Got a job for you. A university group wants a self-driving camera test rig for asparagus. It drives along over one row, photographs the spears from above and works out which are ripe. No cutting, just pictures and driving. We'd build to order, two a year at most. After each season they'll want to move things around, so everything has to come apart and change with hand tools.

The ridge with its film and spears is up to 600 mm high and 900 mm wide at the foot, and nothing may touch it. Farm gates limit us to 1,850 mm overall width. Keep it under 75 kg, so three people can lift it onto a trailer. It should do 1 m/s along the furrows, steer itself, manage 10 degree slopes and run three hours on a charge. If someone hits the stop, it has to halt within a metre from that speed and stay put on the slope, even with the power gone.

They already have the measuring gear, about 3 kg in all: three USB depth cameras (90 x 25 x 25 mm, two M3 threads 45 mm apart in the back), a 359 x 251 mm laptop and a USB hand control. The cameras look straight down from at least 700 mm above the furrow and must be adjustable across the row. The operator walks behind and types standing, so put the keyboard between 1.1 and 1.45 m. Expect mud, dust and the odd shower. Rain mustn't get into the drive electronics.

---

## Loads from the furrow

Coordinates start at the ground on the row's centre line: x across, y in the direction of travel, z up. I allow 60 kg, or 589 N. The drive axle is at y -57 and the steered wheel at y 975, a wheelbase of 1,032 mm. I estimate the centre of mass 290 mm ahead of the drive axle and 660 mm high, and take it as on the centre line.

- Steered wheel: 589 × 290/1,032 = 165 N.
- That wheel stands at x 637, so the left drive wheel carries more: (424 + 165 × 637/778)/2 = 280 N. The right one carries 145 N.
- Side push at a tread: 0.6 × 280 = 170 N. All wheel loads are doubled for clods.
- A 10 degree slope: 589 × sin 10° = 102 N. Drag in soft soil, taken as a quarter of the weight: 147 N.

## A portal that can be unbolted

| Choice | Taken | Rejected, and why |
|---|---|---|
| Frame material | 50 × 50 × 3 aluminium tube: 8.83 m weigh 13.4 kg | The same tube in steel weighs 39 kg, which takes the rig to about 86 kg |
| Frame joints | At most one M8 bolt per crossing, with screwed brackets | Welding softens 6063-T6 beside the seam and fixes the layout |
| Ground contact | Two driven wheels and one steered | Four wheels on a stiff frame lift one in an uneven furrow |
| Third wheel | Steered by a servo, no trail | A free caster with 50 mm of trail gets 5 N m from a 100 N side push, and nothing holds it |
| Drive wheel | Around the gearbox nose | Outboard of the mounting plate, a clod uses up the output bearing's rating (below) |

On each side of the portal, leg, lower beam and rail cross face to face. Eleven M8 bolts hold the nine tubes. At 15 N m a bolt pulls about 15/(0.2 × 0.008) = 9.4 kN, which would squeeze a hollow tube. A sleeve therefore passes through each far wall and stands on the near one, so the bolt clamps only the two walls that touch.

One bolt is also a pivot. The rail rests on the lower beam, which stops it turning one way. A folded bracket stops it the other way. The right rail carries the steered wheel, so its bracket reaches 280 mm along the rail instead of 155.

M4 screws in rivet nuts hold the brackets, as rivets would have to be drilled out for every change. A screw doesn't fill its hole, so friction has to stop the bracket slipping. At 3 N m a screw pulls 3/(0.2 × 0.004) = 3.75 kN, which holds 0.75 kN at a friction of 0.2. At a clod the steered wheel turns the right rail with 330 × 0.95 = 313 N m. The bracket's four screws in the leg sit about 138 mm from the pivot, so they see 2.3 kN and hold 3.0 kN. Down a 10 degree slope that wheel carries (580 × 290 + 102 × 660)/1,032 = 228 N. A clod there gives 456 × 0.95 = 433 N m, or 3.1 kN, so the bracket can slip by up to 0.5 mm, about 3 mm at the wheel, before the screws bear. The rail then has to be squared and the screws tightened again. This stays open until the bracket has two more screws in the leg, which makes 4.5 kN.

## Wheels that carry their own gearboxes

Climbing in soft soil needs (102 + 147) × 0.21/2 = 26 N m per wheel. A 400 W servo motor through 50:1 gives 1.27 × 50 × 0.94 = 60 N m. The drives limit this to the gearbox's 40 N m, with 64 N m at peak. At 3,000 rpm the tyre runs at 1.32 m/s.

The gearbox has two 6004 output bearings, 22.5 mm apart, and the tyre's middle lies between them. The outer one carries 170 × 210/22.5 + 280 × 19/22.5 = 1.8 kN, or 3.6 kN at a clod, against a static rating of 5 kN. With the tyre wholly outboard of the plate, its middle would be about 50 mm past that bearing. The load would be 2.5 kN, and a clod would use up the rating.

A 20 mm thick arm runs from the leg into the rim, on the motor's leading side. Wheel load and side push give about 94 N m at the leg, or 190 N m at a clod. Two 8 mm dowels, 40 mm apart, take 4.7 kN each without help from friction. That is 4,700/(8 × 3) = 196 MPa of bearing pressure in the tube wall, whose bearing yield strength is about 275 MPa. It is the hardest-worked place on the leg, and a channel of stainless sheet covers it.

## Steering without a push on the servo

The fork is upright and the tyre stands on the steering axis, so side pushes don't turn it. Turning on the spot needs roughly 165 × 0.8 × 0.025 = 3.3 N m. A 100 W servo through 40:1 gives 0.32 × 40 × 0.9 = 11.5 N m, within the gearbox's 12 and the coupling's 12.5. The 18 N m peak stays under the coupling's 25.

One milled bracket clamps both the head tube and the gearbox, which keeps them in line. The fork crown tops out at z 355 and the post ends at z 370, so the wheel can turn endlessly.

## Stopping without tipping

Each drive motor has a spring-applied brake of 0.5 N m. Together they give 2 × 0.5 × 50/0.21 = 238 N at the tyres, as long as both grip. That exceeds the slope's 102 N and stays below the roughly 250 N that would lift a wheel. Reversing downhill comes closest to that limit, so the control board has to keep reverse to 0.3 m/s, a limit that isn't in the model yet. The rig then carries 60 × 0.3²/2 = 2.7 J, while tipping it over the drive axle on the slope takes about 12 J. One stop contact releases the contactor and the other closes the brakes and disables the drives. Controls and laptop stay alive.

## Cameras, cabinet and laptop

The cameras hang from a slotted bar on the upper cross member, with their lenses at z 802. Each hanger has two tongues in the slot, so it slides across the row without twisting.

A bought 400 × 400 × 200 IP66 cabinet hangs on four studs through the two beams. Its roof is at z 1,131, which would put a flat keyboard near the lower limit. A printed riser lifts the laptop and tilts it 16 degrees towards the operator. The battery sits ahead on the lower cross member, where it loads the steered wheel. Black edge strips on the cabinet carry nothing.

## Making two a year

| Pieces | Material | Process and what it asks |
|---|---|---|
| Frame tubes | Aluminium 6063-T6 | Sawn, drilled in a jig; holes for the brackets' rivet nuts drilled through the brackets on the squared frame, then opened to 6 mm and countersunk to 7 mm, so that the nuts lie flush |
| Sleeves | Stainless 304 | Sawn; 1 mm proud, so length is no fit |
| Brackets, foot sleeves, post link | Stainless 304 | Laser; all but the link also bent on a brake; inside radius equals thickness |
| Arms, gearbox plates, camera hangers | Aluminium 6061-T6 | Milled; each arm reamed with its own plate |
| Steering bracket, clamp caps | Aluminium 6061-T6 | Milled, anodised; both clamp seats in one set-up |
| Head tube, spacers | Aluminium 6061-T6 | Turned, anodised |
| Wheel hubs | Steel C45 | Turned, broached, zinc plated |
| Steerer, fork | Steel S355 | Turned; bent tube; welded, then coated |
| Tail axle | Stainless 303 | Turned |
| Mounting plate, battery tray, laptop stand, edge strips | Aluminium 5052-H32 | Laser; all but the plate also folded |
| Riser | PETG | Printed without supports |
| Control board | FR4 | Etched and soldered |

Motors, gearboxes, wheels, bearings, battery, cabinet and drives are bought.

## Leads, assembly and service

Leads leave through glands in the cabinet floor and follow the tubes on tie mounts. Motor leads have plugs in line, so a drive comes off without opening the cabinet.

Bolt the portal, then add the rails, the cross members with the battery tray, and the post. At each stage, square the joints and drill through their brackets. Take the brackets off, set the rivet nuts, and screw the brackets on. Fit arms, plates, drives and wheels, then the steering head. The cabinet is filled on the bench and hung as one unit. Cameras, battery and leads come last. The whole frame comes apart with hand tools; a tube or bracket that moves to a new place needs holes drilled there.

## Check against the brief

- **Ridge height 600: met.** The lowest leads under the cabinet hang to about z 675.
- **Ridge width 900: met.** Turned fully across, the steered tyre reaches x 482; the ridge ends at 450. That leaves only 32 mm, so sharp turns belong beyond the row's end.
- **Width 1,850: met,** 1,662.
- **Mass 75 kg: met on estimate,** 60 kg, perhaps 64 with cables. To be weighed.
- **1 m/s: met,** 1.32 m/s at rated motor speed.
- **Steers itself: torque met,** 11.5 N m against 3.3 N m, or 4.6 N m downhill. Following the row by camera is to be tested.
- **10 degree slope: torque met, grip to be tested.** Climbing in soft soil takes 249 N from about 480 N on the drive tyres, an average friction of 0.52. The right one carries only 201 N and needs 0.62 to pull its half; if the soil gives less, weight has to move towards it. Stalled uphill, the two 64 N m peaks (128 N m) exceed the roughly 122 N m that keeps the steered wheel down. Above 5 degrees uphill, which the inertial sensor shows, the control board must therefore hold each drive at 40 N m, or 80 N m together; this limit is still missing too.
- **Three hours: to be tested.** 51.2 × 18 = 922 Wh at an assumed 300 W leaves almost no reserve. Unless the measured draw is lower, a larger battery and tray are needed.
- **Stop within 1 m: not shown. Hold: met by the sum, grip to be tested.** The stop passes only at a friction of 0.6 and up to 0.08 s of delay, both assumed and to be tested. The sum leaves out the turning rotors and wheels, which lengthen the stop. These and the brakes' closing time have to go into the sum before release; if it fails, the balance or the brakes must change. Braking downhill leaves only about 54 N on the right wheel, which slides. The brakes then give 119 + 0.6 × 54 = 151 N, and the stop takes 1/(2 × 49/60) = 0.61 m before any delay. In 0.1 s of free rolling the rig covers 0.11 m and reaches 1.17 m/s, which makes 0.11 + 1.17² × 0.61 = 0.95 m. Brakes of 0.4 N m would need 0.97 m before any delay, and 0.02 s of free rolling would make it about 1.05 m. The left wheel brakes harder and pulls the rig round with (119 − 32) × 0.778 = 68 N m. That takes 66 N of side grip from the steered tyre, which carries about 260 N. Once the rig stands, the left brake's 119 N alone exceeds the slope's 102 N. With cables, at 64 kg, the brakes give 155.5 N against the slope's 109 N, and the stop takes 1/(2 × 46.5/64) = 0.69 m before any delay. A delay of 0.1 s would then make it 1.05 m; 0.08 s makes it 0.09 + 1.14² × 0.69 = 0.99 m.
- **Cameras adjustable across the row: met.** Each slides along the 360 mm bar once its M6 screw is loosened.
- **3 kg of gear, lenses over 700: met,** 802. USB leads loop beside the cameras, so the image edges need checking.
- **Keyboard height: met,** about 1.26 to 1.29 m.
- **Rain: met for the drives in the cabinet,** which is IP66, with IP68 glands and sealing washers at its roof screws. The laptop, cameras, hub and hand control are open, so two loose covers of clear film come with the rig. One goes over the laptop, hub and hand control and leaves the stop button free; the other goes over the camera bar and ends above the lenses. Neither is in the model yet, and both are to be tried in rain.
- **Mud and dust: not shown for the gearboxes,** whose maker must confirm their seals. The motors are IP65.
- **Judging ripeness: not shown.** The university has to say who writes the software.
- **Changes by hand tools: met for taking apart and for sliding the cameras; missed for moving frame parts.** The tubes have holes for one layout, plus one open hole in each rail and in the tail post. Any other place needs a drill, so the university has to name the places it wants before the tubes go into the jig.

Three more weak spots. Driving hard into a kerb, with a friction of 1 at the drive tyres, gives about 420 N and puts 420 × 455/74 = 2.6 kN on the lower head bearing, slightly over its static rating of about 2.3 kN. It needs a stronger bearing in a wider head tube. The same kerb turns the tail post with 420 × 0.805 = 338 N m, which puts 2.5 kN on two bracket screws that hold 1.5 kN by friction. The bracket can slip by up to 0.5 mm, about 3 mm at the ground, before the screws bear with 1.2 kN each; the post then has to be squared and its screws tightened again. Two more screws in the rail would hold 3.0 kN. Both changes are due before release. The portal also has no diagonal, so its sideways sway must be worked out and tested; if the corner bolts' friction doesn't hold it, corner brackets have to be added.

design.py (build123d, millimetres) builds the pieces and their assembly, and ends with product, the parts list, where each made piece names the folder of its shop programs. Its other words: bodies: what moves as one, the first standing still; joins: how the copies of a body hold; joints: a tree, each at 0 in the pose drawn; after: joints that move first; holds_by: the pair that keeps a setting, or hand, or load; stops: copies that meet at the end of a range; couples: gears, screws, belts and cables; rolls: how it runs on the floor; cables: drawn only; order: each copy with the way it comes from, and how far; show: about six seconds of the product at work; along: threaded on before the wire is fixed; yearly: how many are made in a year; spec: the ratings, loads, sizes and flows of such a product; drives: what moves each axis; tools: tool points with their payload; tolerances: datums, sizes and fits that matter, by piece. Part 1 of 4:

FILE: design.py
"""Asparagus field camera test rig: a bolted aluminium portal on two driven wheels and a steered tail wheel.

x runs across to the right, y away from the cabinet's door, z up from the ground; the door's side is called the front.
The rig works toward +y, as the tyres' chevrons point: the steered wheel goes first, and the operator follows at the laptop.
"""

import math
from collections import defaultdict, namedtuple
from contextlib import contextmanager

from build123d import *


# ---------------------------------------------------------------- sizes

# Frame: square aluminium tube, three tubes crossing at each corner
TUBE, TUBE_R = 50, 2
WALL = 3
HALF = TUBE / 2
WIDTH = 1200  # over the legs
TOP, LEG_FOOT = 1135, 175
LEG_X = WIDTH / 2 - HALF
RAIL_X = LEG_X - TUBE
BEAM_Y = TUBE + HALF
UPPER_Z, LOWER_Z = TOP - HALF, 755
RAIL_Z = LOWER_Z + TUBE
RAIL_TOP = RAIL_Z + HALF
RAIL_FRONT = -100
CROSS_L = WIDTH - 2 * TUBE
UPPER_CROSS_Y, LOWER_CROSS_Y = 415, 625
UPPER_CROSS_Z = RAIL_Z + TUBE
POST_Y, POST_FOOT = 975, 370
SPARE_D, RAIL_SPARE_Y, POST_SPARE_Z = 8.5, 115, 555  # open holes
CLEAR = {3: 3.4, 4: 4.5, 5: 5.5, 6: 6.6, 8: 9}  # ISO 273, medium
PITCH = {3: 0.5, 4: 0.7, 5: 0.8, 6: 1, 8: 1.25}
# A bolt's sleeve goes through a tube's far wall and stands on the near one, which it clamps. It is 1 proud, more than tube and saw stray together.
SLEEVE_D, SLEEVE_WALL, SLEEVE_L, SLEEVE_PLAY = {8: 14, 6: 12}, 2.5, TUBE - WALL + 1, 0.2  # by the bolt's size
FRAME_BOLT_L, FRAME_BOLT_THREAD = 120, 28  # M8
STUD_L, STUD_IN = 75, 11.5  # M6; cabinet and camera bar hang on their studs until the nuts are on
DOWEL_PLAY = 0.05  # in a tube's reamed wall
RIVET_NUT_HOLE, RIVET_NUT_HEAD, RIVET_NUT_L, RIVET_NUT_THREAD = 6, 7, 8.7, 4.5  # M4, as set, its head flush
PLUG_HEAD, PLUG_DEEP, PLUG_GRIP = 3, 15, 0.08  # a plug's ribs stand 0.8 over the bore and fold as it goes in; drawn folded
LEAD_IN = 0.5

# Folded sheet: the inside radius is the thickness
SHEET, HEAVY_SHEET, CORNER_R = 2.5, 3, 6
GUSSET_L, GUSSET_TIP, GUSSET_RELIEF = 155, 15, 7
FLANGE_HOLES, WEB_HOLES = (90, 115, 140), (100, 125)  # from the bracket's corner
KNEE_L, KNEE_FLANGE_HOLES = 280, (115, 165, 215, 265)  # the right rail carries the tail wheel, so its bracket reaches further back
KNEE_WEB_HOLES = [(u, y) for u in WEB_HOLES for y in (18, 38)]
POST_LINK = (TUBE + 30, WEB_HOLES[1] - WEB_HOLES[0] + 30)

# Foot
FOOT_TOP, FOOT_INSIDE, FOOT_DEEP = 390, 52, 20
FOOT_NUTS = [(x, z) for x in (-17, 17) for z in (335, 375)]
AXLE_Y, AXLE_Z = -57, 210
ARM_T, ARM_R, ARM_BACK = 20, 10, FOOT_INSIDE / 2 + SHEET  # behind the motor
ARM_Y = -SHEET - ARM_T / 2
ARM_ROWS = (-13, 27)  # above the axle
ARM_SCREWS, LEG_DOWELS = [(x, z) for x in (-15, 15) for z in ARM_ROWS], [(0, z) for z in ARM_ROWS]  # from the leg's middle
LEG_DOWEL, LEG_DOWEL_L, LEG_DOWEL_OUT = 8, 24, SHEET + WALL + 2.5  # they set the camber, and bear the wheel's 180 N m at a clod without friction
ARM_END_SCREWS, ARM_DOWELS, DOWEL, DOWEL_L, DOWEL_HOLE, ARM_TAPPED = (-22, 0, 22), (-11, 11), 5, 20, 14, 17
PLATE_T, PLATE_HALF, PLATE_R = 10, 32, 4  # inside the rim

# Servo motors and planetary gearboxes
Servo = namedtuple("Servo", "frame length cap flange pilot pcd screw shaft shaft_l stator rotor bearing outlet brake")
Gearbox = namedtuple("Gearbox", "motor square ring_from ring_to length spigot teeth stages bearing output seal clamp")
DRIVE_MOTOR = Servo(60, 125, 25, 8, 50, 70, 5, 14, 30, 52, 29, (15, 32, 9), 38, 21)
STEER_MOTOR = Servo(40, 70, 16, 5, 30, 46, 3, 8, 20, 34, 18, (9, 20, 6), 22, 0)
# The wheel drives have a long spigot with two 6004 bearings, 22.5 apart, one each side of the tyre's middle.
# 280 N on the wheel and 170 N against its tread put 1.8 kN on one of them; its static rating is 5 kN.
DRIVE_GEARBOX = Gearbox(DRIVE_MOTOR, 28, 41, 78, 93, 24, 50, (10, 5), (20, 32, 7), (20, 42, 12), 4, 4)
STEER_GEARBOX = Gearbox(STEER_MOTOR, 27, 29, 53, 67, 0, 33, (8, 5), (12, 21, 5), (12, 21, 5), 3, 3)
BRAKE_PLATE, BRAKE_DISC, BRAKE_DISC_D, BRAKE_GAP = 2, 2.5, 41, 0.1  # drawn released
PILOT_H, RUN = 3, 0.04  # height of a motor's centring spigot; play of a shaft in its bearing
OUTLET_H, LEAD_PITCH = 9, 10
CLAMP_SEAT = 4.5  # from the slit of a gearbox's input hub to the head of its screw
MOTOR_X = 675  # the drive motor's flange
OUT_FLANGE, OUT_FLANGE_T, OUT_SHAFT, OUT_SHAFT_L = 62, 10, 16, 28
KEY, KEY_L, KEY_SUNK, KEYWAY_TO = 5, 25, 3, 10.3  # DIN 6885 A
PLATE_X = MOTOR_X + DRIVE_GEARBOX.length
ARM_L = PLATE_X - LEG_X
ARM_LAND, ARM_RAMP = 20, 20  # the end keeps its full height over the tapped holes; inside the rim
ARM_OUTLINE = [(-ARM_BACK, -30), (ARM_L, -30), (ARM_L, 30), (ARM_L - ARM_LAND, 30), (ARM_L - ARM_LAND - ARM_RAMP, 15), (120, 15), (85, 37), (-ARM_BACK, 37)]

# Drive wheel: 4.00-8 tractor tyre on a 2.50 x 8 rim
WHEEL_X = 778
TYRE_R, TYRE_W, LUG_H, LUGS = AXLE_Z, 106, 9, 14
BEAD_R, RIM_W, DISC_T = 101.5, 64, 3
HUB_X = PLATE_X + DRIVE_GEARBOX.spigot + 1
HUB_D, HUB_NECK, HUB_FLANGE, HUB_FLANGE_T, HUB_PILOT, HUB_L = 36, 14, 96, 10, 49.9, 29
RIM_BORE, WHEEL_PCD = 50, 72
DISC_X = HUB_X + HUB_FLANGE_T

# Steering head and tail wheel
STEER_X = 637
HEAD_W, HEAD_BACK, HEAD_WEB, HEAD_OUT, SPLIT = 60, STEER_X - LEG_X - HALF, 15, 23, 1
HEAD_CLAMP, GEAR_CLAMP = (403, 463), (505, 523)  # heights of the bracket's two clamps
CLAMP_Y, HEAD_SCREWS, GEAR_SCREWS, CLAMP_TAPPED = 25, (411, 433, 455), (514,), 13
POST_SCREWS = (416, 450, 514)
POST_DOWELS = ((14, 411), (-14, 455))  # y, z
HEAD_TUBE, HEAD_COLLAR_D, HEAD_TUBE_D, HEAD_TUBE_BORE = (378, 459), 38, 36, 28
HEAD_RELIEF_D, HEAD_RELIEF_L = 35.6, 9  # keeps the clamp's squeeze off the upper bearing
B6804, B6201 = (20, 32, 7, 23.8), (12, 32, 10, 18.4)  # bore, outside, width, inner ring
HEAD_SEAT, RIM_SEAT = B6804[1] - 0.02, B6201[1] - 0.09  # press fits against shoulders, P7 in aluminium and tighter in plastic
LOWER_SEAT, UPPER_SEAT = B6804[0] + 0.01, B6804[0] - 0.02  # the lower ring is pressed on, k5; the upper one slides down onto the spacer
STEERER_BOSS, STEERER_FOOT, STEERER_SHOULDER, STEERER_WAIST = 30, 350, 23.5, 19.6
COUPLING_D, COUPLING_HUB, COUPLING_GAP, SPIDER_T, SPIDER_BORE, SPIDER_CORE = 30, 11, 13, 10, 10, 14  # jaw coupling of size 14
COUPLING_TOP = GEAR_CLAMP[0] - 1
COUPLING = (COUPLING_TOP - 2 * COUPLING_HUB - COUPLING_GAP, COUPLING_TOP)
STUB_BORE = 14  # in the coupling
STEERER_THREAD, STEERER_RELIEF = (HEAD_TUBE[1] + 2, COUPLING[0] - 1), 18.4  # M20 x 1
STUB_D, STUB_FLAT, STUB_TOP = STUB_BORE - RUN, 6, COUPLING[0] + COUPLING_HUB  # each shaft ends with its hub, clear of the spider
HEAD_SPACER_BORE, HEAD_SPACER_L = 20.1, HEAD_TUBE[1] - HEAD_TUBE[0] - 2 * B6804[2]
CENTRE_HOLE = 3  # deep, 60 degrees
STEER_SHAFT, STEER_SHAFT_L, STEER_FLAT = 10, COUPLING_HUB + 1, 4
GRUB_Z = (COUPLING[0] + COUPLING_HUB / 2, COUPLING[1] - COUPLING_HUB / 2)
STEER_MOTOR_Z = GEAR_CLAMP[0] + STEER_GEARBOX.length
TAIL_R, TAIL_W, TAIL_HUB, TAIL_HUB_D, TAIL_SIPES = 155, 50, 72, 54, 36
FORK_D, FORK_WALL, FORK_R, FORK_L, FORK_TIP, FORK_FLAT, FORK_HOLE = 16, 2, 54, 192, 14, 36, 8.5
FORK_DRAIN, FORK_DRAIN_Z = 3, -138  # vents the tube for welding and coating
FORK_GAP = 2 * FORK_R - FORK_D
CROWN_Z = TAIL_R + FORK_L  # the fork is upright: the tyre stands on the steering axis, and no push on it turns the servo
TAIL_AXLE_D, TAIL_AXLE_L, TAIL_AXLE_TAPPED, SPACER_D, SPACER_BORE = 11.97, FORK_GAP - 0.4, 16, 17, 12.1
AXLE_SPACER_L, HUB_SPACER_L = (FORK_GAP - TAIL_HUB) / 2, TAIL_HUB - 2 * B6201[2]

# Cabinet: its origin is the middle of its back
CAB, CAB_DEEP, CAB_WALL, CAB_Z = 400, 200, 4, 931
CAB_FLOOR, CAB_ROOF = CAB_Z - CAB / 2, CAB_Z + CAB / 2
DOOR_T, DOOR_W, DOOR_H, RAIN_H = 24, 398, 374, 11
CAB_FRONT = DOOR_T + 1 - CAB_DEEP
OPENING, GASKET_W, GASKET_T, GASKET_SQUEEZE, GASKET_RIB = 332, 8, 6, 2, 6
HINGE_X, HINGE_Y, HINGE_PIN, DOOR_OPEN = 188, DOOR_T / 2 - CAB_DEEP, 6, 104
LOCK_X, LOCK_PITCH, LOCK_PLATE, LOCK_BARREL = -142, 100, (36, 55, 4), 16
CAM_L, CAM_W, CAM_T, CAM_RAMP = 34, 22, 4.5, 2.8
CAB_SCREWS = [(x, z) for x in (-170, 170) for z in (LOWER_Z, UPPER_Z)]
STRIP_T, STRIP_FOOT = 1.5, 25
SIDE_STRIP, FLOOR_STRIP = (310, 18, 15), (390, 12, 0)  # length, height, bevel of the ends
SIDE_STRIP_Y, SIDE_STRIP_Z, FLOOR_STRIP_Y = -112, 920, -122

# Inside the cabinet
PANEL_W, PANEL_Z, PANEL_T, PANEL_Y, PANEL_R = 320, (785, 1090), 6, 30, 4
PANEL_SCREWS = [(x, z) for x in (-148, 148) for z in (795, 1080)]
AMP, AMP_Z, AMP_FIX = (34, 76, 104), 874, 65
AMP_X = {"left": -138, "steer": 90, "right": 138}
DIN_L, DIN_FIX, DIN_AT = 150, 65, [(-41, 868), (-65, 1043)]  # EN 60715, 35 x 7.5
DUCT_W, DUCT_DEEP, SLOT_W, SLOT_PITCH = 30, 40, 8, 12
CROSS_DUCT, RISING_DUCT = (0, 970, 312), (54, 878, 144)  # x, z, length
MODULE_H = 86
MINUS_X, FUSES_X, LOGIC_FUSE_X, CONTACTOR_X = -102, -63, -27, 8  # on the lower rail
CONVERTER_X, LAPTOP_CONVERTER_X, RELAY_X = -112, -59, -23.5  # on the upper rail
PRECHARGE, PRECHARGE_AT, PRECHARGE_FIX = (28, 14, 15, 49), (-24, 803), [(-9, -10), (9, 10)]  # body and length over its tags; x, z
BOARD, BOARD_AT, SPACER_H = (112, 76, 1.6), (26, 1010), 8
BOARD_HOLES = [(5, 5), (64, 5), (107, 5), (5, 71), (107, 71)]
BOARD_PLUGS = {"supply": 15, "stop": 29, "coil": 51, "bus": 77, "sensor": 94}  # along the lower edge
BOARD_SIDE_PLUGS = {"brakes": 18, "precharge": 31, "trigger": 44}  # up the right edge
BOARD_USB = 54  # up the left edge
GLAND_D, GLAND_H, GLAND_FLATS, GLAND_THREAD, GLAND_RING = 16, 23, 19, 8, 1  # M16 x 1.5
GLAND_BORE = 7.2  # each gland's seal closes on its own lead; all are drawn closed on the thickest
GLANDS = {"left power": (-112, 22), "left encoder": (-112, -10), "minus": (-80, 22), "usb": (-16, -10), "plus": (16, 22), "trigger": (16, -10),
          "stop": (48, 22), "sensor": (48, -10), "steer power": (80, 22), "steer encoder": (80, -10), "right power": (112, 22), "right encoder": (112, -10),
          "resistor": (-80, -10), "hub": (-48, -10), "laptop": (-48, 22)}

# Brake resistor on the back of the lower beam, which cools it
RESISTOR, RESISTOR_FIX, RESISTOR_FOOT = (135, 20, 40), 75, 2

# Battery on the lower cross member, where it loads the steered wheel
BATTERY, BATTERY_AT, BATTERY_PAD = (140, 270, 175), (-20, 690), (130, 40, 3)
TRAY_W, TRAY_L = (size + 2 * (HEAVY_SHEET + 1) for size in BATTERY[:2])
TRAY_SIDE, TRAY_LIP = 40, 25
TRAY_NUTS = [(x, LOWER_CROSS_Y + y - BATTERY_AT[1]) for x in (-45, 0, 45) for y in (-12, 12)]  # from the tray's middle
TRAY_Z = LOWER_Z + HALF
BATTERY_Z = TRAY_Z + HEAVY_SHEET + BATTERY_PAD[2]
STRAP_W, STRAP_T, STRAP_L = 50, 1.5, 750  # the ends lap by 135 round the riser and by 90 round the battery

# Laptop on its stand and riser
LAPTOP, LID, SLOPE, NOSE = (359, 251, 11), (240, 6), 16, (-178, 1217)
RISER_W, RISER_Y, RISER_BEVEL, RISER_WALL = 190, (-142, 40), (18, 26), 3
RISER_Z = CAB_ROOF + STRAP_T
STRAP_X = 51
RISER_SCREWS = [(x, y) for x in (-STRAP_X, STRAP_X) for y in (-95, 15)]
RISER_DRAINS, DRAIN_D = [(x, RISER_Y[0] + 12) for x in (-12, 12)], 4
HOOK_X, HOOK_W, HOOK_H = 102, 34, 12
PAD = (40, 50, 4)  # hook-and-loop, both halves
LAPTOP_PADS = [(x, y) for x in (-98, 98) for y in (107, 180)]  # y up the slope from the laptop's nose
STAND_SCREWS, STAND_BOSS = [(x, y) for x in (-87, 87) for y in (72, 213)], 14
STAND_UNDER = PAD[2] + SHEET  # from the laptop's underside to the stand's

# Small units on the frame
STOP_X, STOP_BOX, STOP_BASE, STOP_H, STOP_COLLAR, STOP_HEAD, STOP_TOP, STOP_TRAVEL, STOP_FIX, STOP_ENTRY = 305, 72, 21, 49, 57, 38, 94, 5, 20, 12
STOP_CROWN = 12  # radius of the lid's shoulders
BREAKER_X, BREAKER, BREAKER_FIX, BREAKER_STUDS = 456, (79, 37, 24), 33, ((-17, 7), (17, 17))
HUB_BOX, HUB_BOX_X = (84, 48, 43), -146
PENDANT, PENDANT_AT = (132, 80, 65), (165, -80)
PAD_X = (135, 176)  # under the hand control
SENSOR, SENSOR_Y, SENSOR_FIX = (41, 46, 26), 358, [(-15, 16), (15, 16)]

# Camera bar: slotted profile 40 x 40, slot 8
BAR, BAR_L, BAR_LIP, BAR_SLOT, BAR_SCREW_X = 40, 360, 4.5, 12.2, 140
BAR_Y = UPPER_CROSS_Y - HALF - BAR / 2
CAMERA, CAMERA_FIX, CAMERAS, CAMERA_Y = (25, 90, 25), 45, (-85, 0, 85), -62  # x of each, and y from the bar's middle
HANGER_W, HANGER_T, HANGER_SPAN = 30, 8, (CAMERA_Y - CAMERA_FIX / 2 - 8, 16)
TONGUE_W, TONGUE_H, TONGUE_GAP = 7.9, 2, 12  # in the bar's slot of 8

TIE_BASE, TIE_T, TIE_LOOP = 28, 3, (17, 9)
POWER_PLUG, ENCODER_PLUG = (16, 12, 54), (14, 58, 6)  # as mated: width, depth, length; diameter, length, lead
BATTERY_PLUG = (22, 50)

X, Y, Z = Vector(1, 0, 0), Vector(0, 1, 0), Vector(0, 0, 1)
SIDES = {"left": -1, "right": 1}
CUT = Mode.SUBTRACT
STANDING = (Align.CENTER, Align.CENTER, Align.MIN)


# ---------------------------------------------------------------- features

def pose(at, z=Z, x=None):
    """The place whose z axis runs along z from at."""
    return Location(Plane(origin=at, z_dir=z, x_dir=x))


def about(size, middle=0):
    return middle - size / 2, middle + size / 2


def block(xs, ys, zs, mode=Mode.ADD):
    with Locations(Vector(*(sum(span) / 2 for span in (xs, ys, zs)))):
        Box(*(abs(b - a) for a, b in (xs, ys, zs)), mode=mode)


def rod(d, length, at=(0, 0, 0), way=Z, mode=Mode.ADD):
    with Locations(pose(at, way)):
        Cylinder(d / 2, length, align=STANDING, mode=mode)


def bore(d, length, at=(0, 0, 0), way=Z):
    rod(d, length, at, way, CUT)


def outline(points, plane=Plane.XZ):
    with BuildSketch(plane) as sketch:
        with BuildLine():
            Polyline(*points, close=True)
        make_face()
    return sketch.sketch


def turned(points, mode=Mode.ADD):
    """A profile of (radius, z) revolved about z."""
    revolve(outline(points), Axis.Z, mode=mode)


def ring(outside, inside, z0, z1, mode=Mode.ADD):
    turned([(inside / 2, z0), (outside / 2, z0), (outside / 2, z1), (inside / 2, z1)], mode)


def folded(points, thickness, radius, plane):
    """The section of a folded sheet, from its middle line and inside radius."""
    with BuildSketch(plane) as sketch:
        with BuildLine():
            FilletPolyline(*points, radius=radius + thickness / 2)
        trace(line_width=thickness)
    return sketch.sketch


def round_corners(builder, points):
    """Rounds a sheet's free corners; each point lies in the middle of the thickness."""
    fillet([builder.edges().sort_by_distance(point)[0] for point in points], CORNER_R)


def slab(w, h, r, z0, z1, plane=Plane.XY, mode=Mode.ADD):
    with BuildSketch(plane.offset(z0)) as sketch:
        RectangleRounded(w, h, r)
    extrude(sketch.sketch, z1 - z0, mode=mode)


def hexagon(flats, z0, z1, mode=Mode.ADD):
    with BuildSketch(Plane.XY.offset(z0)) as sketch:
        RegularPolygon(flats / 2, 6, major_radius=False)
    extrude(sketch.sketch, z1 - z0, mode=mode)


def on_circle(d, count=4, start=45):
    return [(d / 2 * math.cos(a), d / 2 * math.sin(a)) for a in (math.radians(start + k * 360 / count) for k in range(count))]


# ---------------------------------------------------------------- frame

Drilling = namedtuple("Drilling", "at way d depth sunk how")  # how: "drilled" or "reamed" in the jig, or "matched" to the sheet that is screwed on there


def across(middle, way, d):
    """A hole through both walls of a tube."""
    return Drilling(Vector(middle) - way * HALF, way, d, TUBE, 0, "drilled")


def one_wall(middle, face, d, sunk=0, how="drilled"):
    """A hole in the wall that looks along face."""
    return Drilling(Vector(middle) + face * HALF, -face, d, WALL, sunk, how)


def sleeved(size, middles, face):
    """A bolt's hole in the wall that is clamped, and its sleeve's in the other."""
    return [hole for middle in middles for hole in (one_wall(middle, face, CLEAR[size]), one_wall(middle, -face, SLEEVE_D[size] + SLEEVE_PLAY))]


def dowelled(d, middles, face):
    return [one_wall(middle, face, d + DOWEL_PLAY, how="reamed") for middle in middles]


def riveted(middles, face):
    """For a sheet's rivet nuts: drilled through its own holes, with the sheet clamped to the bolted and squared frame, then opened up with the sheet off."""
    return [one_wall(middle, face, RIVET_NUT_HOLE, RIVET_NUT_HEAD, "matched") for middle in middles]


def nutted(middles, face=Z):
    return [one_wall(middle, face, RIVET_NUT_HOLE, RIVET_NUT_HEAD) for middle in middles]


def rail_holes(inward, flange_holes):
    return (sleeved(8, [(0, HALF, 0)], -inward) + sleeved(8, [(0, UPPER_CROSS_Y, 0)], Z) + sleeved(8, [(0, LOWER_CROSS_Y, 0)], -Z) + [across((0, RAIL_SPARE_Y, 0), X, SPARE_D)]
            + riveted([(0, u, 0) for u in flange_holes], Z) + riveted([(0, LOWER_CROSS_Y + HALF - u, 0) for u in FLANGE_HOLES], inward))


def leg_holes(inward, web_holes):
    return (sleeved(8, [(0, 0, z) for z in (LOWER_Z, UPPER_Z)], Y) + sleeved(8, [(0, 0, RAIL_Z)], inward)
            + riveted([(0, y - HALF, RAIL_TOP + u) for u, y in web_holes], inward) + riveted([(x, 0, z) for x, z in FOOT_NUTS], -Y)
            + sleeved(6, [(x, 0, AXLE_Z + z) for x, z in ARM_SCREWS], -Y) + dowelled(LEG_DOWEL, [(x, 0, AXLE_Z + z) for x, z in LEG_DOWELS], -Y))


def on_x(*places):
    return [(x, 0, 0) for x in places]


GUSSET_WEB_HOLES = [(u, HALF) for u in WEB_HOLES]
BEAM_NUTS = [x + s * fix for x, fix in ((STOP_X, STOP_FIX), (BREAKER_X, BREAKER_FIX)) for s in (-1, 1)]
BEAM_HOLES = sleeved(8, on_x(-LEG_X, LEG_X), -Y) + sleeved(6, on_x(*[x for x, z in CAB_SCREWS if z == LOWER_Z]), -Y)
TUBES = {  # axis, from, to, holes
    "Left leg": ("Z", LEG_FOOT, TOP, leg_holes(X, GUSSET_WEB_HOLES)),
    "Right leg": ("Z", LEG_FOOT, TOP, leg_holes(-X, KNEE_WEB_HOLES)),
    "Upper beam": ("X", *about(WIDTH), BEAM_HOLES + nutted(on_x(*BEAM_NUTS))),
    "Lower beam": ("X", *about(WIDTH), BEAM_HOLES + nutted(on_x(-RESISTOR_FIX, RESISTOR_FIX), Y)),
    "Left rail": ("Y", RAIL_FRONT, LOWER_CROSS_Y + HALF, rail_holes(X, FLANGE_HOLES)),
    "Right rail": ("Y", RAIL_FRONT, POST_Y + HALF,
                   rail_holes(-X, KNEE_FLANGE_HOLES) + sleeved(8, [(0, POST_Y, 0)], X) + riveted([(0, POST_Y - HALF - u, 0) for u in WEB_HOLES], X)
                   + nutted([(x, SENSOR_Y + y, 0) for x, y in SENSOR_FIX])),
    "Upper cross member": ("X", *about(CROSS_L), sleeved(8, on_x(-RAIL_X, RAIL_X), -Z) + sleeved(6, on_x(-BAR_SCREW_X, BAR_SCREW_X), -Y)),
    "Lower cross member": ("X", *about(CROSS_L),
                           sleeved(8, on_x(-RAIL_X, RAIL_X), Z) + riveted(on_x(*[s * (RAIL_X - HALF - u) for s in (-1, 1) for u in WEB_HOLES]), Z)
                           + riveted([(BATTERY_AT[0] + x, BATTERY_AT[1] + y - LOWER_CROSS_Y, 0) for x, y in TRAY_NUTS], Z)),
    "Tail post": ("Z", POST_FOOT, RAIL_TOP,
                  sleeved(8, [(0, 0, RAIL_Z)], -X) + [across((0, 0, POST_SPARE_Z), Y, SPARE_D)]
                  + riveted([(0, 0, RAIL_TOP - u) for u in FLANGE_HOLES], -Y) + riveted([(0, 0, RAIL_TOP - u) for u in WEB_HOLES], -X)
                  + sleeved(6, [(0, 0, z) for z in POST_SCREWS], X) + dowelled(DOWEL, [(0, y, z) for y, z in POST_DOWELS], X)),
}
AXES = {"X": X, "Y": Y, "Z": Z}


def make_tube(name):
    axis, start, end, holes = TUBES[name]
    with BuildPart() as tube:
        with BuildSketch(Plane(origin=AXES[axis] * start, z_dir=AXES[axis])):
            RectangleRounded(TUBE, TUBE, TUBE_R)
            Rectangle(TUBE - 2 * WALL, TUBE - 2 * WALL, mode=CUT)
        extrude(amount=end - start)
        for hole in holes:
            bore(hole.d, hole.depth, hole.at, hole.way)
            if hole.sunk:
                with Locations(pose(hole.at, -hole.way)):
                    CounterSinkHole(hole.d / 2, hole.sunk / 2, WALL, 90)
    return tube.part


def make_left_leg():
    return make_tube("Left leg")


def make_right_leg():
    return make_tube("Right leg")


def make_upper_beam():
    return make_tube("Upper beam")


def make_lower_beam():
    return make_tube("Lower beam")


def make_left_rail():
    return make_tube("Left rail")


def make_right_rail():
    return make_tube("Right rail")


def make_upper_cross_member():
    return make_tube("Upper cross member")


def make_lower_cross_member():
    return make_tube("Lower cross member")


def make_tail_post():
    return make_tube("Tail post")


def make_sleeve(size):
    with BuildPart() as sleeve:
        ring(SLEEVE_D[size], SLEEVE_D[size] - 2 * SLEEVE_WALL, -SLEEVE_L, 0)
    return sleeve.part


def make_bolt_sleeve():
    return make_sleeve(8)


def make_screw_sleeve():
    return make_sleeve(6)


Bracket = namedtuple("Bracket", "length flange_holes web_holes")  # along y; the side along x is GUSSET_L
GUSSET = Bracket(GUSSET_L, FLANGE_HOLES, GUSSET_WEB_HOLES + [(y, x) for x, y in GUSSET_WEB_HOLES])
KNEE = Bracket(KNEE_L, KNEE_FLANGE_HOLES, KNEE_WEB_HOLES)


def make_bracket(size):
    """A triangular web with a flange on each short side."""
    t, relief = HEAVY_SHEET, GUSSET_RELIEF
    flat, mid = 2 * t, t / 2
    line = [(mid, TUBE), (mid, mid), (flat + 1, mid)]
    with BuildPart() as bracket:
        with BuildSketch():
            Polygon((relief, relief), (relief, flat), (GUSSET_L, flat), (GUSSET_L, GUSSET_TIP), (GUSSET_TIP, size.length), (flat, size.length), (flat, relief), align=None)
        extrude(amount=t)
        extrude(folded(line, t, t, Plane.YZ.offset(relief)), GUSSET_L - relief, dir=X)
        extrude(folded(line, t, t, Plane.XZ.offset(-relief)), size.length - relief, dir=Y)
        round_corners(bracket, [(GUSSET_L, mid, TUBE), (mid, size.length, TUBE)])
        for along, inward, holes in ((X, Y, FLANGE_HOLES), (Y, X, size.flange_holes)):
            for u in holes:
                bore(CLEAR[4], t, along * u + Z * HALF, inward)
        for x, y in size.web_holes:
            bore(CLEAR[4], t, (x, y, 0))
    return bracket.part


def make_gusset_bracket():
    """It is its own mirror image, so one piece serves left and right."""
    return make_bracket(GUSSET)


def make_knee_bracket():
    return make_bracket(KNEE)


POST_LINK_HOLES = [(x, y) for x in about(TUBE) for y in about(WEB_HOLES[1] - WEB_HOLES[0])]


def make_post_link():
    """Ties the web of the post's bracket to the post's inner wall, so that a kerb loads screws in shear instead of bending the flange."""
    with BuildPart() as link:
        with BuildSketch():
            RectangleRounded(*POST_LINK, CORNER_R)
            with Locations(*POST_LINK_HOLES):
                Circle(CLEAR[4] / 2, mode=CUT)
        extrude(amount=HEAVY_SHEET)
    return link.part


# ---------------------------------------------------------------- feet and hubs

FOOT_HOLES = [(x, z, CLEAR[4]) for x, z in FOOT_NUTS] + [(x, AXLE_Z + z, CLEAR[6]) for x, z in ARM_SCREWS] + [(x, AXLE_Z + z, LEG_DOWEL + 0.5) for x, z in LEG_DOWELS]


def make_foot_sleeve():
    side = (FOOT_INSIDE + SHEET) / 2
    with BuildPart() as sleeve:
        line = [(-side, FOOT_DEEP), (-side, -SHEET / 2), (side, -SHEET / 2), (side, FOOT_DEEP)]
        extrude(folded(line, SHEET, SHEET, Plane.XY.offset(LEG_FOOT)), FOOT_TOP - LEG_FOOT, dir=Z)
        for x, z, d in FOOT_HOLES:
            bore(d, SHEET, (x, 0, z), -Y)
    return sleeve.part


def make_drive_arm():
    """Reaches from the leg into the rim, behind the motor. Turned over, it serves the other side."""
    with BuildPart() as arm:
        with BuildSketch() as side:
            Polygon(*ARM_OUTLINE, align=None)
            fillet(side.vertices().filter_by(lambda v: 0 < v.X < ARM_L), ARM_R)
        extrude(amount=ARM_T / 2, both=True)
        with Locations(*ARM_SCREWS):
            Hole(6 / 2)
        with Locations(*LEG_DOWELS):
            Hole(LEG_DOWEL / 2)
        for y in ARM_END_SCREWS:
            bore(6, ARM_TAPPED, (ARM_L, y, 0), -X)
        for y in ARM_DOWELS:
            bore(DOWEL, DOWEL_HOLE, (ARM_L, y, 0), -X)
    return arm.part


PLATE_ARM = ARM_Y - AXLE_Y  # from the axle to the arm's middle
PLATE_SPAN = (-PLATE_HALF, PLATE_ARM + ARM_T / 2)


def make_gearbox_plate():
    """Takes the 60 mm gearbox's output face: pilot 50 H7, four M5 on a 70 circle."""
    with BuildPart() as plate:
        with BuildSketch():
            with Locations((sum(PLATE_SPAN) / 2, 0)):
                RectangleRounded(PLATE_SPAN[1] - PLATE_SPAN[0], 2 * PLATE_HALF, PLATE_R)
            Circle(DRIVE_MOTOR.pilot / 2, mode=CUT)
        extrude(amount=PLATE_T)
        chamfer(plate.faces().sort_by(Axis.Z)[0].inner_wires().edges(), LEAD_IN)
        with Locations(*on_circle(DRIVE_MOTOR.pcd)):
            Hole(CLEAR[5] / 2)
        with Locations(*[(PLATE_ARM, y) for y in ARM_END_SCREWS]):
            Hole(CLEAR[6] / 2)
        with Locations(*[(PLATE_ARM, y) for y in ARM_DOWELS]):
            Hole(DOWEL / 2)
    return plate.part


HUB_PROFILE = [  # (radius, z) from the outer end: neck, pilot, wheel face
    (HUB_D / 2 - LEAD_IN, HUB_L), (HUB_D / 2, HUB_L - LEAD_IN), (HUB_D / 2, HUB_L - HUB_NECK), (HUB_PILOT / 2 - LEAD_IN, HUB_L - HUB_NECK),
    (HUB_PILOT / 2, HUB_L - HUB_NECK - LEAD_IN), (HUB_PILOT / 2, HUB_FLANGE_T), (HUB_FLANGE / 2 - LEAD_IN, HUB_FLANGE_T), (HUB_FLANGE / 2, HUB_FLANGE_T - LEAD_IN)]


def make_wheel_hub():
    """Bore 16 H7 with a keyway to DIN 6885; the pilot centres the rim."""
    c, r = LEAD_IN, OUT_SHAFT / 2
    with BuildPart() as hub:
        turned([*HUB_PROFILE, (HUB_FLANGE / 2, c), (HUB_FLANGE / 2 - c, 0), (r + c, 0), (r, c), (r, HUB_L)])
        block((0, KEYWAY_TO), about(KEY), (0, HUB_L), CUT)
        with Locations(*on_circle(WHEEL_PCD)):
            Hole(8 / 2)
    return hub.part


# ---------------------------------------------------------------- steering head and fork

CLAMPS = ((HEAD_CLAMP, HEAD_TUBE_D, HEAD_SCREWS), (GEAR_CLAMP, STEER_MOTOR.frame, GEAR_SCREWS))  # heights, bore, screws


def make_steering_bracket():
    """The fixed halves of two clamps on one web; the coupling turns in the window between them."""
    with BuildPart() as bracket:
        block((-HEAD_BACK, -SPLIT / 2), about(HEAD_W), (HEAD_CLAMP[0], GEAR_CLAMP[1]))
        block((HEAD_WEB - HEAD_BACK, 0), about(HEAD_W), (HEAD_CLAMP[1], GEAR_CLAMP[0]), CUT)
        for (z0, z1), d, screws in CLAMPS:
            bore(d, z1 - z0, (0, 0, z0))
            for z in screws:
                for s in (-1, 1):
                    bore(4, CLAMP_TAPPED, (-SPLIT / 2, s * CLAMP_Y, z), -X)
        for z in POST_SCREWS:
            bore(6, HEAD_BACK, (0, 0, z), -X)
        for y, z in POST_DOWELS:
            bore(DOWEL, DOWEL_HOLE, (-HEAD_BACK, y, z), X)
    return bracket.part


def make_clamp_cap(heights, d, screws):
    with BuildPart() as cap:
        block((SPLIT / 2, HEAD_OUT), about(HEAD_W), heights)
        bore(d, heights[1] - heights[0], (0, 0, heights[0]))
        for z in screws:
            for s in (-1, 1):
                bore(CLEAR[4], HEAD_OUT, (0, s * CLAMP_Y, z), X)
    return cap.part


def make_head_clamp_cap():
    return make_clamp_cap(*CLAMPS[0])


def make_gearbox_clamp_cap():
    return make_clamp_cap(*CLAMPS[1])


HEAD_TUBE_PROFILE = [  # (radius, z) from the top: relief, clamped length, collar
    (HEAD_RELIEF_D / 2 - LEAD_IN, HEAD_TUBE[1]), (HEAD_RELIEF_D / 2, HEAD_TUBE[1] - LEAD_IN), (HEAD_RELIEF_D / 2, HEAD_TUBE[1] - HEAD_RELIEF_L),
    (HEAD_TUBE_D / 2, HEAD_TUBE[1] - HEAD_RELIEF_L - 1), (HEAD_TUBE_D / 2, HEAD_CLAMP[0]), (HEAD_COLLAR_D / 2, HEAD_CLAMP[0])]


def make_head_tube():
    """A 6804 seat at each end; the collar takes the wheel's load up into the bracket."""
    (z0, z1), c, seat, w = HEAD_TUBE, LEAD_IN, HEAD_SEAT / 2, B6804[2]
    with BuildPart() as tube:
        turned([*HEAD_TUBE_PROFILE, (HEAD_COLLAR_D / 2, z0 + c), (HEAD_COLLAR_D / 2 - c, z0), (seat + c, z0), (seat, z0 + c), (seat, z0 + w),
                (HEAD_TUBE_BORE / 2, z0 + w), (HEAD_TUBE_BORE / 2, z1 - w), (seat, z1 - w), (seat, z1 - c), (seat + c, z1)])
    return tube.part


def make_head_spacer():
    """Stands between the two inner rings, so that the locknut clamps them solid and the balls take none of its force."""
    with BuildPart() as spacer:
        ring(STEERER_SHOULDER, HEAD_SPACER_BORE, 0, HEAD_SPACER_L)
    return spacer.part


STEERER_PROFILE = [  # (radius, z) from the top: stub, thread, its relief, upper seat, waist, lower seat, shoulder, boss
    (STUB_D / 2 - LEAD_IN, STUB_TOP), (STUB_D / 2, STUB_TOP - LEAD_IN), (STUB_D / 2, STEERER_THREAD[1]),
    (STEERER_RELIEF / 2, STEERER_THREAD[1]), (UPPER_SEAT / 2, STEERER_THREAD[1] - 0.8), (UPPER_SEAT / 2, STEERER_THREAD[0]),
    (STEERER_RELIEF / 2, STEERER_THREAD[0]), (STEERER_RELIEF / 2, HEAD_TUBE[1]), (UPPER_SEAT / 2, HEAD_TUBE[1]),
    (UPPER_SEAT / 2, HEAD_TUBE[1] - B6804[2] - 1), (STEERER_WAIST / 2, HEAD_TUBE[1] - B6804[2] - 2),
    (STEERER_WAIST / 2, HEAD_TUBE[0] + B6804[2] + 2), (LOWER_SEAT / 2, HEAD_TUBE[0] + B6804[2] + 1), (LOWER_SEAT / 2, HEAD_TUBE[0]),
    (STEERER_SHOULDER / 2, HEAD_TUBE[0]), (STEERER_SHOULDER / 2, HEAD_TUBE[0] - 2), (STEERER_BOSS / 2 - LEAD_IN, HEAD_TUBE[0] - 2),
    (STEERER_BOSS / 2, HEAD_TUBE[0] - 2 - LEAD_IN), (STEERER_BOSS / 2, STEERER_FOOT)]


def make_steerer():
    with BuildPart() as steerer:
        turned([(0, STUB_TOP - CENTRE_HOLE), (CENTRE_HOLE * math.tan(math.radians(30)), STUB_TOP), *STEERER_PROFILE, (0, STEERER_FOOT)])
        with Locations(pose((0, 0, CROWN_Z - FORK_R), Y, X)):
            Torus(FORK_R, FORK_D / 2, mode=CUT)  # saddle, which follows the bend of the fork's crown
        block(about(STUB_D), (-STUB_D, -STUB_FLAT), (COUPLING[0] + 2, STUB_TOP), CUT)  # flat for the coupling's set screw
    return steerer.part


def make_fork():
    """One tube bent to a U, its ends pressed flat toward the wheel. The origin is the middle of the crown."""
    end, taper = -FORK_L - FORK_TIP, 1.2 * FORK_D
    wide, inner = math.pi * (FORK_D - FORK_WALL) / 2 + FORK_WALL, FORK_R - FORK_D / 2
    flat_top, round_from = end + FORK_FLAT, end + FORK_FLAT + taper
    with BuildPart() as fork:
        with BuildLine(Plane.XZ):
            Line((-FORK_R, round_from), (-FORK_R, -FORK_R))
            ThreePointArc((-FORK_R, -FORK_R), (0, 0), (FORK_R, -FORK_R))
            Line((FORK_R, -FORK_R), (FORK_R, round_from))
        with BuildSketch(Plane.XY.offset(round_from)):
            with Locations((-FORK_R, 0)):
                Circle(FORK_D / 2)
                Circle(FORK_D / 2 - FORK_WALL, mode=CUT)
        sweep()
        for s in (-1, 1):
            for flat, round_, mode in (((2 * FORK_WALL, wide, 0.2), FORK_D - 0.2, Mode.ADD), ((0.2, wide - 2 * FORK_WALL, 0.05), FORK_D - 2 * FORK_WALL + 0.2, CUT)):
                with BuildSketch(Plane.XY.offset(flat_top)):
                    with Locations((s * (inner + FORK_WALL), 0)):
                        RectangleRounded(*flat)
                with BuildSketch(Plane.XY.offset(round_from)):
                    with Locations((s * FORK_R, 0)):
                        RectangleRounded(round_, round_, round_ / 2 - 0.1)
                loft(ruled=True, mode=mode)
            block((s * inner, s * (inner + 2 * FORK_WALL)), about(wide), (end, flat_top))
            bore(FORK_DRAIN, FORK_D, (s * FORK_R, 0, FORK_DRAIN_Z), Y)
        bore(FORK_HOLE, 4 * FORK_R, (-2 * FORK_R, 0, -FORK_L), X)
    return fork.part


def make_tail_axle():
    r, c = TAIL_AXLE_D / 2, LEAD_IN
    with BuildPart() as axle:
        turned([(0, 0), (r - c, 0), (r, c), (r, TAIL_AXLE_L - c), (r - c, TAIL_AXLE_L), (0, TAIL_AXLE_L)])
        bore(8, TAIL_AXLE_TAPPED)
        bore(8, TAIL_AXLE_TAPPED, (0, 0, TAIL_AXLE_L), -Z)
    return axle.part


def make_axle_spacer():
    with BuildPart() as spacer:
        ring(SPACER_D, SPACER_BORE, 0, AXLE_SPACER_L)
    return spacer.part


def make_hub_spacer():
    with BuildPart() as spacer:
        ring(SPACER_D, SPACER_BORE, 0, HUB_SPACER_L)
    return spacer.part


# ---------------------------------------------------------------- sheet and printed pieces

AMP_SCREWS = [(x, AMP_Z + s * AMP_FIX) for x in AMP_X.values() for s in (-1, 1)]
DIN_SCREWS = [(x + s * DIN_FIX, z) for x, z in DIN_AT for s in (-1, 1)]
DUCT_FIX = 18  # from a duct's end
DUCT_SCREWS = ([(CROSS_DUCT[0] + s * (CROSS_DUCT[2] / 2 - DUCT_FIX), CROSS_DUCT[1]) for s in (-1, 1)]
               + [(RISING_DUCT[0], RISING_DUCT[1] + s * (RISING_DUCT[2] / 2 - DUCT_FIX)) for s in (-1, 1)])
BOARD_SCREWS = [(BOARD_AT[0] + x, BOARD_AT[1] + y) for x, y in BOARD_HOLES]
PRECHARGE_SCREWS = [(PRECHARGE_AT[0] + x, PRECHARGE_AT[1] + z) for x, z in PRECHARGE_FIX]
PANEL_THREADS = [(x, z, 4) for x, z in AMP_SCREWS + DIN_SCREWS + DUCT_SCREWS] + [(x, z, 3) for x, z in BOARD_SCREWS + PRECHARGE_SCREWS]


def make_mounting_plate():
    """Thick enough for its threads, it also spreads the drives' heat. Its y is the height above the ground; its top face looks at the door."""
    with BuildPart() as plate:
        with BuildSketch():
            with Locations((0, sum(PANEL_Z) / 2)):
                RectangleRounded(PANEL_W, PANEL_Z[1] - PANEL_Z[0], PANEL_R)
            with Locations(*PANEL_SCREWS):
                Circle(CLEAR[6] / 2, mode=CUT)
            for x, z, d in PANEL_THREADS:
                with Locations((x, z)):
                    Circle(d / 2, mode=CUT)
        extrude(amount=PANEL_T)
    return plate.part


def make_control_board():
    with BuildPart() as board:
        with BuildSketch():
            Rectangle(*BOARD[:2], align=Align.MIN)
            with Locations(*BOARD_HOLES):
                Circle(3.2 / 2, mode=CUT)
        extrude(amount=BOARD[2])
    return board.part


TRAY_RELIEF = 2 * HEAVY_SHEET + 1


def make_battery_tray():
    """Two sides and two lips hold the battery all round; the sides also stiffen what overhangs the cross member."""
    t = HEAVY_SHEET
    side, end, mid = (TRAY_W - t) / 2, (TRAY_L - t) / 2, t / 2
    lip_half, side_half = TRAY_W / 2 - TRAY_RELIEF, TRAY_L / 2 - TRAY_RELIEF
    with BuildPart() as tray:
        extrude(folded([(-side, TRAY_SIDE), (-side, mid), (side, mid), (side, TRAY_SIDE)], t, t, Plane.XZ), side_half, both=True)
        extrude(folded([(-end, TRAY_LIP), (-end, mid), (end, mid), (end, TRAY_LIP)], t, t, Plane.YZ), lip_half, both=True)
        round_corners(tray, [(a * x, b * y, z) for a in (-1, 1) for b in (-1, 1) for x, y, z in ((side, side_half, TRAY_SIDE), (lip_half, end, TRAY_LIP))])
        for x, y in TRAY_NUTS:
            bore(CLEAR[4], t, (x, y, 0))
    return tray.part


def deck_z(y, below):
    """Height at y of the plane that lies so far below the laptop's underside."""
    return NOSE[1] + (y - NOSE[0]) * math.tan(math.radians(SLOPE)) - below / math.cos(math.radians(SLOPE))


def on_deck(x, y, z=0):
    """The place at x, y up the slope from the laptop's nose, and z above its underside."""
    return Location((0, *NOSE), (SLOPE, 0, 0)) * Location((x, y, z))


STAND_SPAN = (38, 225)  # up the slope from the laptop's nose
STAND_W = 2 * HOOK_X + HOOK_W


def make_laptop_stand():
    """A plate with two tongues, whose turned-up ends stop the laptop's nose. Its underside is z = 0."""
    mid = SHEET / 2
    with BuildPart() as stand:
        block(about(STAND_W), STAND_SPAN, (0, SHEET))
        for s in (-1, 1):
            line = [(-mid, HOOK_H), (-mid, mid), (STAND_SPAN[0], mid)]
            extrude(folded(line, SHEET, SHEET, Plane.YZ.offset(s * HOOK_X)), HOOK_W / 2, both=True)
        round_corners(stand, [(s * STAND_W / 2, STAND_SPAN[1], mid) for s in (-1, 1)] + [(s * HOOK_X + x, -mid, HOOK_H) for s in (-1, 1) for x in about(HOOK_W)])
        with Locations(*STAND_SCREWS):
            Hole(CLEAR[4] / 2)
    return stand.part


def make_riser():
    """An open box with a sloping rim and one rib; heat-set inserts in its floor take the screws from inside the cabinet, those in four columns the stand's."""
    (front, back), (bx, by), w = RISER_Y, RISER_BEVEL, RISER_W / 2
    rim = lambda y: deck_z(y, STAND_UNDER + 0.08) - RISER_Z  # room for the steps of the layers
    inserts = [Location((0, 0, -RISER_Z)) * on_deck(x, y, -STAND_UNDER) for x, y in STAND_SCREWS]
    with BuildPart() as riser:
        with BuildSketch() as plan:
            Polygon((-w + bx, front), (w - bx, front), (w, front + by), (w, back), (-w, back), (-w, front + by), align=None)
            fillet(plan.vertices(), RISER_WALL + 1)
        extrude(amount=rim(back))
        with BuildSketch(Plane.XY.offset(RISER_WALL)):
            offset(plan.sketch, -RISER_WALL)
            Rectangle(RISER_WALL, 2 * (back - front), mode=CUT)
        extrude(amount=rim(back), mode=CUT)
        for insert in inserts:
            block(about(STAND_BOSS, insert.position.X), about(STAND_BOSS, insert.position.Y + 1.5), (0, rim(back)))
        with Locations(*inserts):
            Hole(5 / 2, 10)
        extrude(outline([(front, rim(front)), (back, rim(back)), (front, rim(back))], Plane.YZ), RISER_W, both=True, mode=CUT)
        for x, y in RISER_SCREWS:
            rod(15, 14, (x, y, 0))
            bore(6, 10, (x, y, 0))
        for x, y in RISER_DRAINS:
            bore(DRAIN_D, RISER_WALL, (x, y, 0))
    return riser.part


def make_edge_strip(length, height, bevel):
    """A black angle taped to the cabinet's side or floor. It runs along y, its foot lies on z = 0."""
    mid, root = STRIP_T / 2, 2 * STRIP_T
    with BuildPart() as strip:
        extrude(folded([(mid, height), (mid, mid), (STRIP_FOOT, mid)], STRIP_T, STRIP_T, Plane.XZ), length / 2, both=True)
        for s in (-1, 1) if bevel else ():
            extrude(outline([(s * length / 2, root), (s * length / 2, height), (s * (length / 2 - bevel), height)], Plane.YZ), STRIP_T, dir=X, mode=CUT)
    return strip.part


def make_side_strip():
    return make_edge_strip(*SIDE_STRIP)


def make_floor_strip():
    return make_edge_strip(*FLOOR_STRIP)


def make_camera_hanger():
    """Lies flat under the bar, its two tongues in the slot, so that it only slides along it. The camera hangs ahead of the bar, where a driver reaches its screws."""
    with BuildPart() as hanger:
        block(about(HANGER_W), HANGER_SPAN, (-HANGER_T, 0))
        for s in (-1, 1):
            block((s * TONGUE_GAP / 2, s * HANGER_W / 2), about(TONGUE_W), (0, TONGUE_H))
        bore(CLEAR[6], HANGER_T, way=-Z)
        for y in about(CAMERA_FIX, CAMERA_Y):
            bore(CLEAR[3], HANGER_T, (0, y, 0), -Z)
    return hanger.part


# ---------------------------------------------------------------- bought: motors and gearboxes (z along the shaft, from the motor's flange)

def fluted(m, z0, z1):
    """The motor's square body, its corners fluted for the flange screws."""
    with BuildSketch(Plane.XY.offset(z0)) as body:
        Rectangle(m.frame, m.frame)
        with Locations(*on_circle(m.pcd + 2 * math.sqrt(2) * m.screw)):
            RectangleRounded(4 * m.screw + 0.4, 4 * m.screw + 0.4, m.screw, mode=CUT)
    extrude(body.sketch, z1 - z0)


def motor_stations(m):
    """The housing's rear face, the rear and the front bearing, and the two ends of the stator."""
    rear, w = m.cap - m.length, m.bearing[2]
    return rear, rear + 2, -w - 1, rear + w + 5 + m.brake, -w - 4


def make_motor_housing(m):
    rear, back, front, room0, room1 = motor_stations(m)
    d, outside, w = m.bearing
    with BuildPart() as housing:
        fluted(m, rear, -m.flange)
        slab(m.frame, m.frame, m.screw, -m.flange, 0)
        rod(m.pilot - RUN, PILOT_H)
        bore(d + 1, m.length, (0, 0, rear))
        bore(outside, front + w - back, (0, 0, back))
        bore(m.stator, room1 - room0 + m.brake, (0, 0, room0 - m.brake))
        for x, y in on_circle(m.pcd):
            bore(CLEAR[m.screw], m.flange, (x, y, 0), -Z)
    return housing.part


def make_motor_cap(m):
    rear = m.cap - m.length
    with BuildPart() as cap:
        fluted(m, -m.length, rear)
        bore(m.stator - 4, m.cap - 3, (0, 0, rear), -Z)
        bore(m.stator - 10, 0.6, (0, 0, -m.length))
        with Locations((0, m.frame / 2, m.outlet / 2 - m.length)):  # outlet of the two leads
            Box(2 * LEAD_PITCH + 2, OUTLET_H, m.outlet - 2, align=(Align.CENTER, Align.MIN, Align.CENTER))
        chamfer(cap.faces().sort_by(Axis.Y)[-1].edges(), 1)
        for z in about(m.outlet / 2, m.outlet / 2 - m.length):  # the outlet's two sunk screws
            bore(m.screw + 2, 3, (0, m.frame / 2 + OUTLET_H, z), -Y)
            rod(m.screw + 0.5, 2, (0, m.frame / 2 + OUTLET_H - 3, z), Y)
    return cap.part


def make_motor_stator(m):
    *_, room0, room1 = motor_stations(m)
    head = m.flange - 1
    with BuildPart() as stator:
        with BuildSketch(Plane.XY.offset(room0 + head)):
            Circle(m.stator / 2)
            Circle(m.rotor / 2 + 0.5, mode=CUT)
            with PolarLocations((m.stator + m.rotor) / 4 - 1.5, 12):
                Rectangle((m.stator - m.rotor) / 2 - 3, m.rotor / 12, mode=CUT)
        extrude(amount=room1 - room0 - 2 * head)
        ring(m.stator - 3, m.rotor + 4, room0 + 1, room0 + head)  # winding heads
        ring(m.stator - 3, m.rotor + 4, room1 - head, room1 - 1)
    return stator.part


def make_motor_rotor(m):
    rear, back, front, room0, room1 = motor_stations(m)
    r, w, head = (m.bearing[0] - RUN) / 2, m.bearing[2], m.flange - 1
    with BuildPart() as rotor:
        turned([(0, rear - m.cap / 2), (3, rear - m.cap / 2), (3, rear + 1), (r, rear + 1), (r, back + w), (r + 1.5, back + w), (r + 1.5, room0 + head),
                (m.rotor / 2, room0 + head), (m.rotor / 2, room1 - head), (r + 1.5, room1 - head), (r + 1.5, front), (r, front), (r, PILOT_H),
                (m.shaft / 2, PILOT_H), (m.shaft / 2, m.shaft_l - LEAD_IN), (m.shaft / 2 - LEAD_IN, m.shaft_l), (0, m.shaft_l)])
    return rotor.part

def make_motor_brake(m):
    """Back plate, three pillars, armature and magnet with its coil. Without current, springs press the armature on the disc; they are left out."""
    end = motor_stations(m)[3] - 1
    start = end + 1 - m.brake
    armature = start + BRAKE_PLATE + BRAKE_DISC + 2 * BRAKE_GAP
    with BuildPart() as brake:
        ring(m.stator, m.rotor - 6, start, start + BRAKE_PLATE)
        for x, y in on_circle((m.stator + BRAKE_DISC_D) / 2, 3):
            rod(4, armature - start, (x, y, start))
        ring(m.stator, m.rotor - 6, armature, end)
        ring(m.stator - 8, m.rotor + 2, armature + 3, end, CUT)  # the coil's groove
        ring(m.stator - 9, m.rotor + 3, armature + 3, end - 1)
    return brake.part


def make_motor_brake_disc(m):
    """Its splines are left out."""
    start = motor_stations(m)[3] - m.brake + BRAKE_PLATE + BRAKE_GAP
    with BuildPart() as disc:
        ring(BRAKE_DISC_D, m.bearing[0] - RUN + 3, start, start + BRAKE_DISC)
    return disc.part


def make_motor_encoder(m):
    rear = m.cap - m.length
    with BuildPart() as encoder:
        ring(m.stator - 8, 6.4, rear - m.cap / 2, rear)
        rod(m.stator - 6, 1.6, (0, 0, rear - m.cap / 2 - 0.5), -Z)  # its board
        ring(m.stator - 8, m.stator - 12, rear - m.cap / 2 - 0.5, rear - m.cap / 2)
    return encoder.part


def make_unit_bearing(size):
    d, outside, w = size
    with BuildPart() as bearing:
        ring(outside, d, 0, w)
        for z in (0, w - 0.3):  # shields
            ring(outside - 3, d + 3, z, z + 0.3, CUT)
    return bearing.part


def gear_stations(g):
    """Along a gearbox: each stage's planets and carrier disc, and the three bearings."""
    at = lambda share: g.ring_from + round(share * (g.ring_to - g.ring_from))
    outer = g.length + g.spigot - g.seal - 0.5 - g.output[2]
    return (at(0.04), at(0.25), at(0.36)), (at(0.4), at(0.72), at(0.88)), (g.ring_from - 1 - g.bearing[2], g.ring_to, outer)


def sun_d(g, stage):
    return g.teeth / (g.stages[stage] - 1)


def planet_set(g, stage):
    """Three planets on their pins and the carrier's disc; the teeth are left at their pitch circles."""
    z0, z1, z2 = gear_stations(g)[stage]
    sun = sun_d(g, stage)
    for x, y in on_circle((g.teeth + sun) / 2, 3, 90):
        rod((g.teeth - sun) / 2 - 0.2, z1 - 0.5 - z0, (x, y, z0))
        rod(g.teeth / 10, z1 - z0, (x, y, z0))
    rod(g.teeth - 4, z2 - z1, (0, 0, z1))


def clamp_screw(g, x):
    """The point at x on the line of the screw that clamps the motor's shaft."""
    return x, math.copysign(g.motor.shaft / 2 + 2.5, x), g.square / 2


def make_gearbox_adapter(g):
    m = g.motor
    with BuildPart() as adapter:
        slab(m.frame, m.frame, m.screw, 0, g.square)
        turned([(m.frame, g.square - 0.4 * m.frame), (m.frame, g.square), (0.55 * m.frame, g.square)], CUT)
        rod(m.frame, g.ring_from)
        bore(m.pilot, PILOT_H + 0.5)
        bore(m.shaft + 20, m.shaft_l + 2.5)
        bore(g.bearing[1], g.bearing[2], (0, 0, gear_stations(g)[2][0]))
        bore(g.bearing[0] + 2, g.ring_from)
        for s in (-1, 1):  # ways to the clamp screw
            bore(m.frame / 5, m.frame / 2, clamp_screw(g, s * m.frame / 2), -s * X)
        for x, y in on_circle(m.pcd):
            bore(m.screw, 2.4 * m.screw, (x, y, 0))
    return adapter.part


def make_gearbox_plug(g):
    with BuildPart() as plug:
        rod(g.motor.frame / 5, 4, (0, 0, 0.5), -Z)
    return plug.part


def make_gearbox_ring(g):
    with BuildPart() as gear:
        ring(g.motor.frame, g.teeth, g.ring_from, g.ring_to)
    return gear.part


def make_gearbox_nose(g):
    """The output housing, with the two bearings that carry the load; the drive's has the square flange."""
    m, (_, first, second), (_, outside, w) = g.motor, gear_stations(g)[2], g.output
    with BuildPart() as nose:
        rod(m.frame, g.length - g.ring_to, (0, 0, g.ring_to))
        rod(g.teeth, g.ring_to - first + 0.5, (0, 0, first - 0.5))
        if g is DRIVE_GEARBOX:
            slab(OUT_FLANGE, OUT_FLANGE, m.screw, g.length - OUT_FLANGE_T, g.length)
            rod(m.pilot - RUN, g.spigot, (0, 0, g.length))
            for x, y in on_circle(m.pcd):
                bore(m.screw, OUT_FLANGE_T, (x, y, g.length), -Z)
        bore(outside, w, (0, 0, first))
        bore(outside, g.length, (0, 0, second))
        bore(outside - 3, g.length, (0, 0, first - 1))
    return nose.part


def make_gearbox_seal(g):
    d, outside, _ = g.output
    with BuildPart() as seal:
        ring(outside, d - 0.5, 0, g.seal)  # the lip is drawn as moulded, tight on the shaft
        ring(outside - 2.5, d + 2.5, 0, g.seal - 1.2, CUT)
    return seal.part


def make_gearbox_input(g):
    """The slit hub that clamps the motor's shaft, and the first sun."""
    m, (first, _, (seat, *_)) = g.motor, gear_stations(g)
    with BuildPart() as hub:
        rod(m.shaft + 14, g.square / 2, (0, 0, PILOT_H + 3))
        rod(g.bearing[0] + 1.5, seat - PILOT_H - 3, (0, 0, PILOT_H + 3))
        rod(g.bearing[0] - RUN, g.ring_from - PILOT_H - 3, (0, 0, PILOT_H + 3))
        rod(sun_d(g, 0), first[1] - 0.5 - g.ring_from, (0, 0, g.ring_from))
        bore(m.shaft, m.shaft_l + 0.5)
        block(about(1), (0, m.frame), (0, m.shaft_l - 1), CUT)
        seat = clamp_screw(g, CLAMP_SEAT)
        bore(2 * g.clamp, m.frame, seat, X)
        bore(CLEAR[g.clamp], CLAMP_SEAT, seat, -X)
        bore(g.clamp, m.frame, seat, -X)
    return hub.part


def make_gearbox_carrier(g):
    first, second, _ = gear_stations(g)
    with BuildPart() as carrier:
        planet_set(g, 0)
        rod(sun_d(g, 1), second[1] - 0.5 - first[2], (0, 0, first[2]))
    return carrier.part
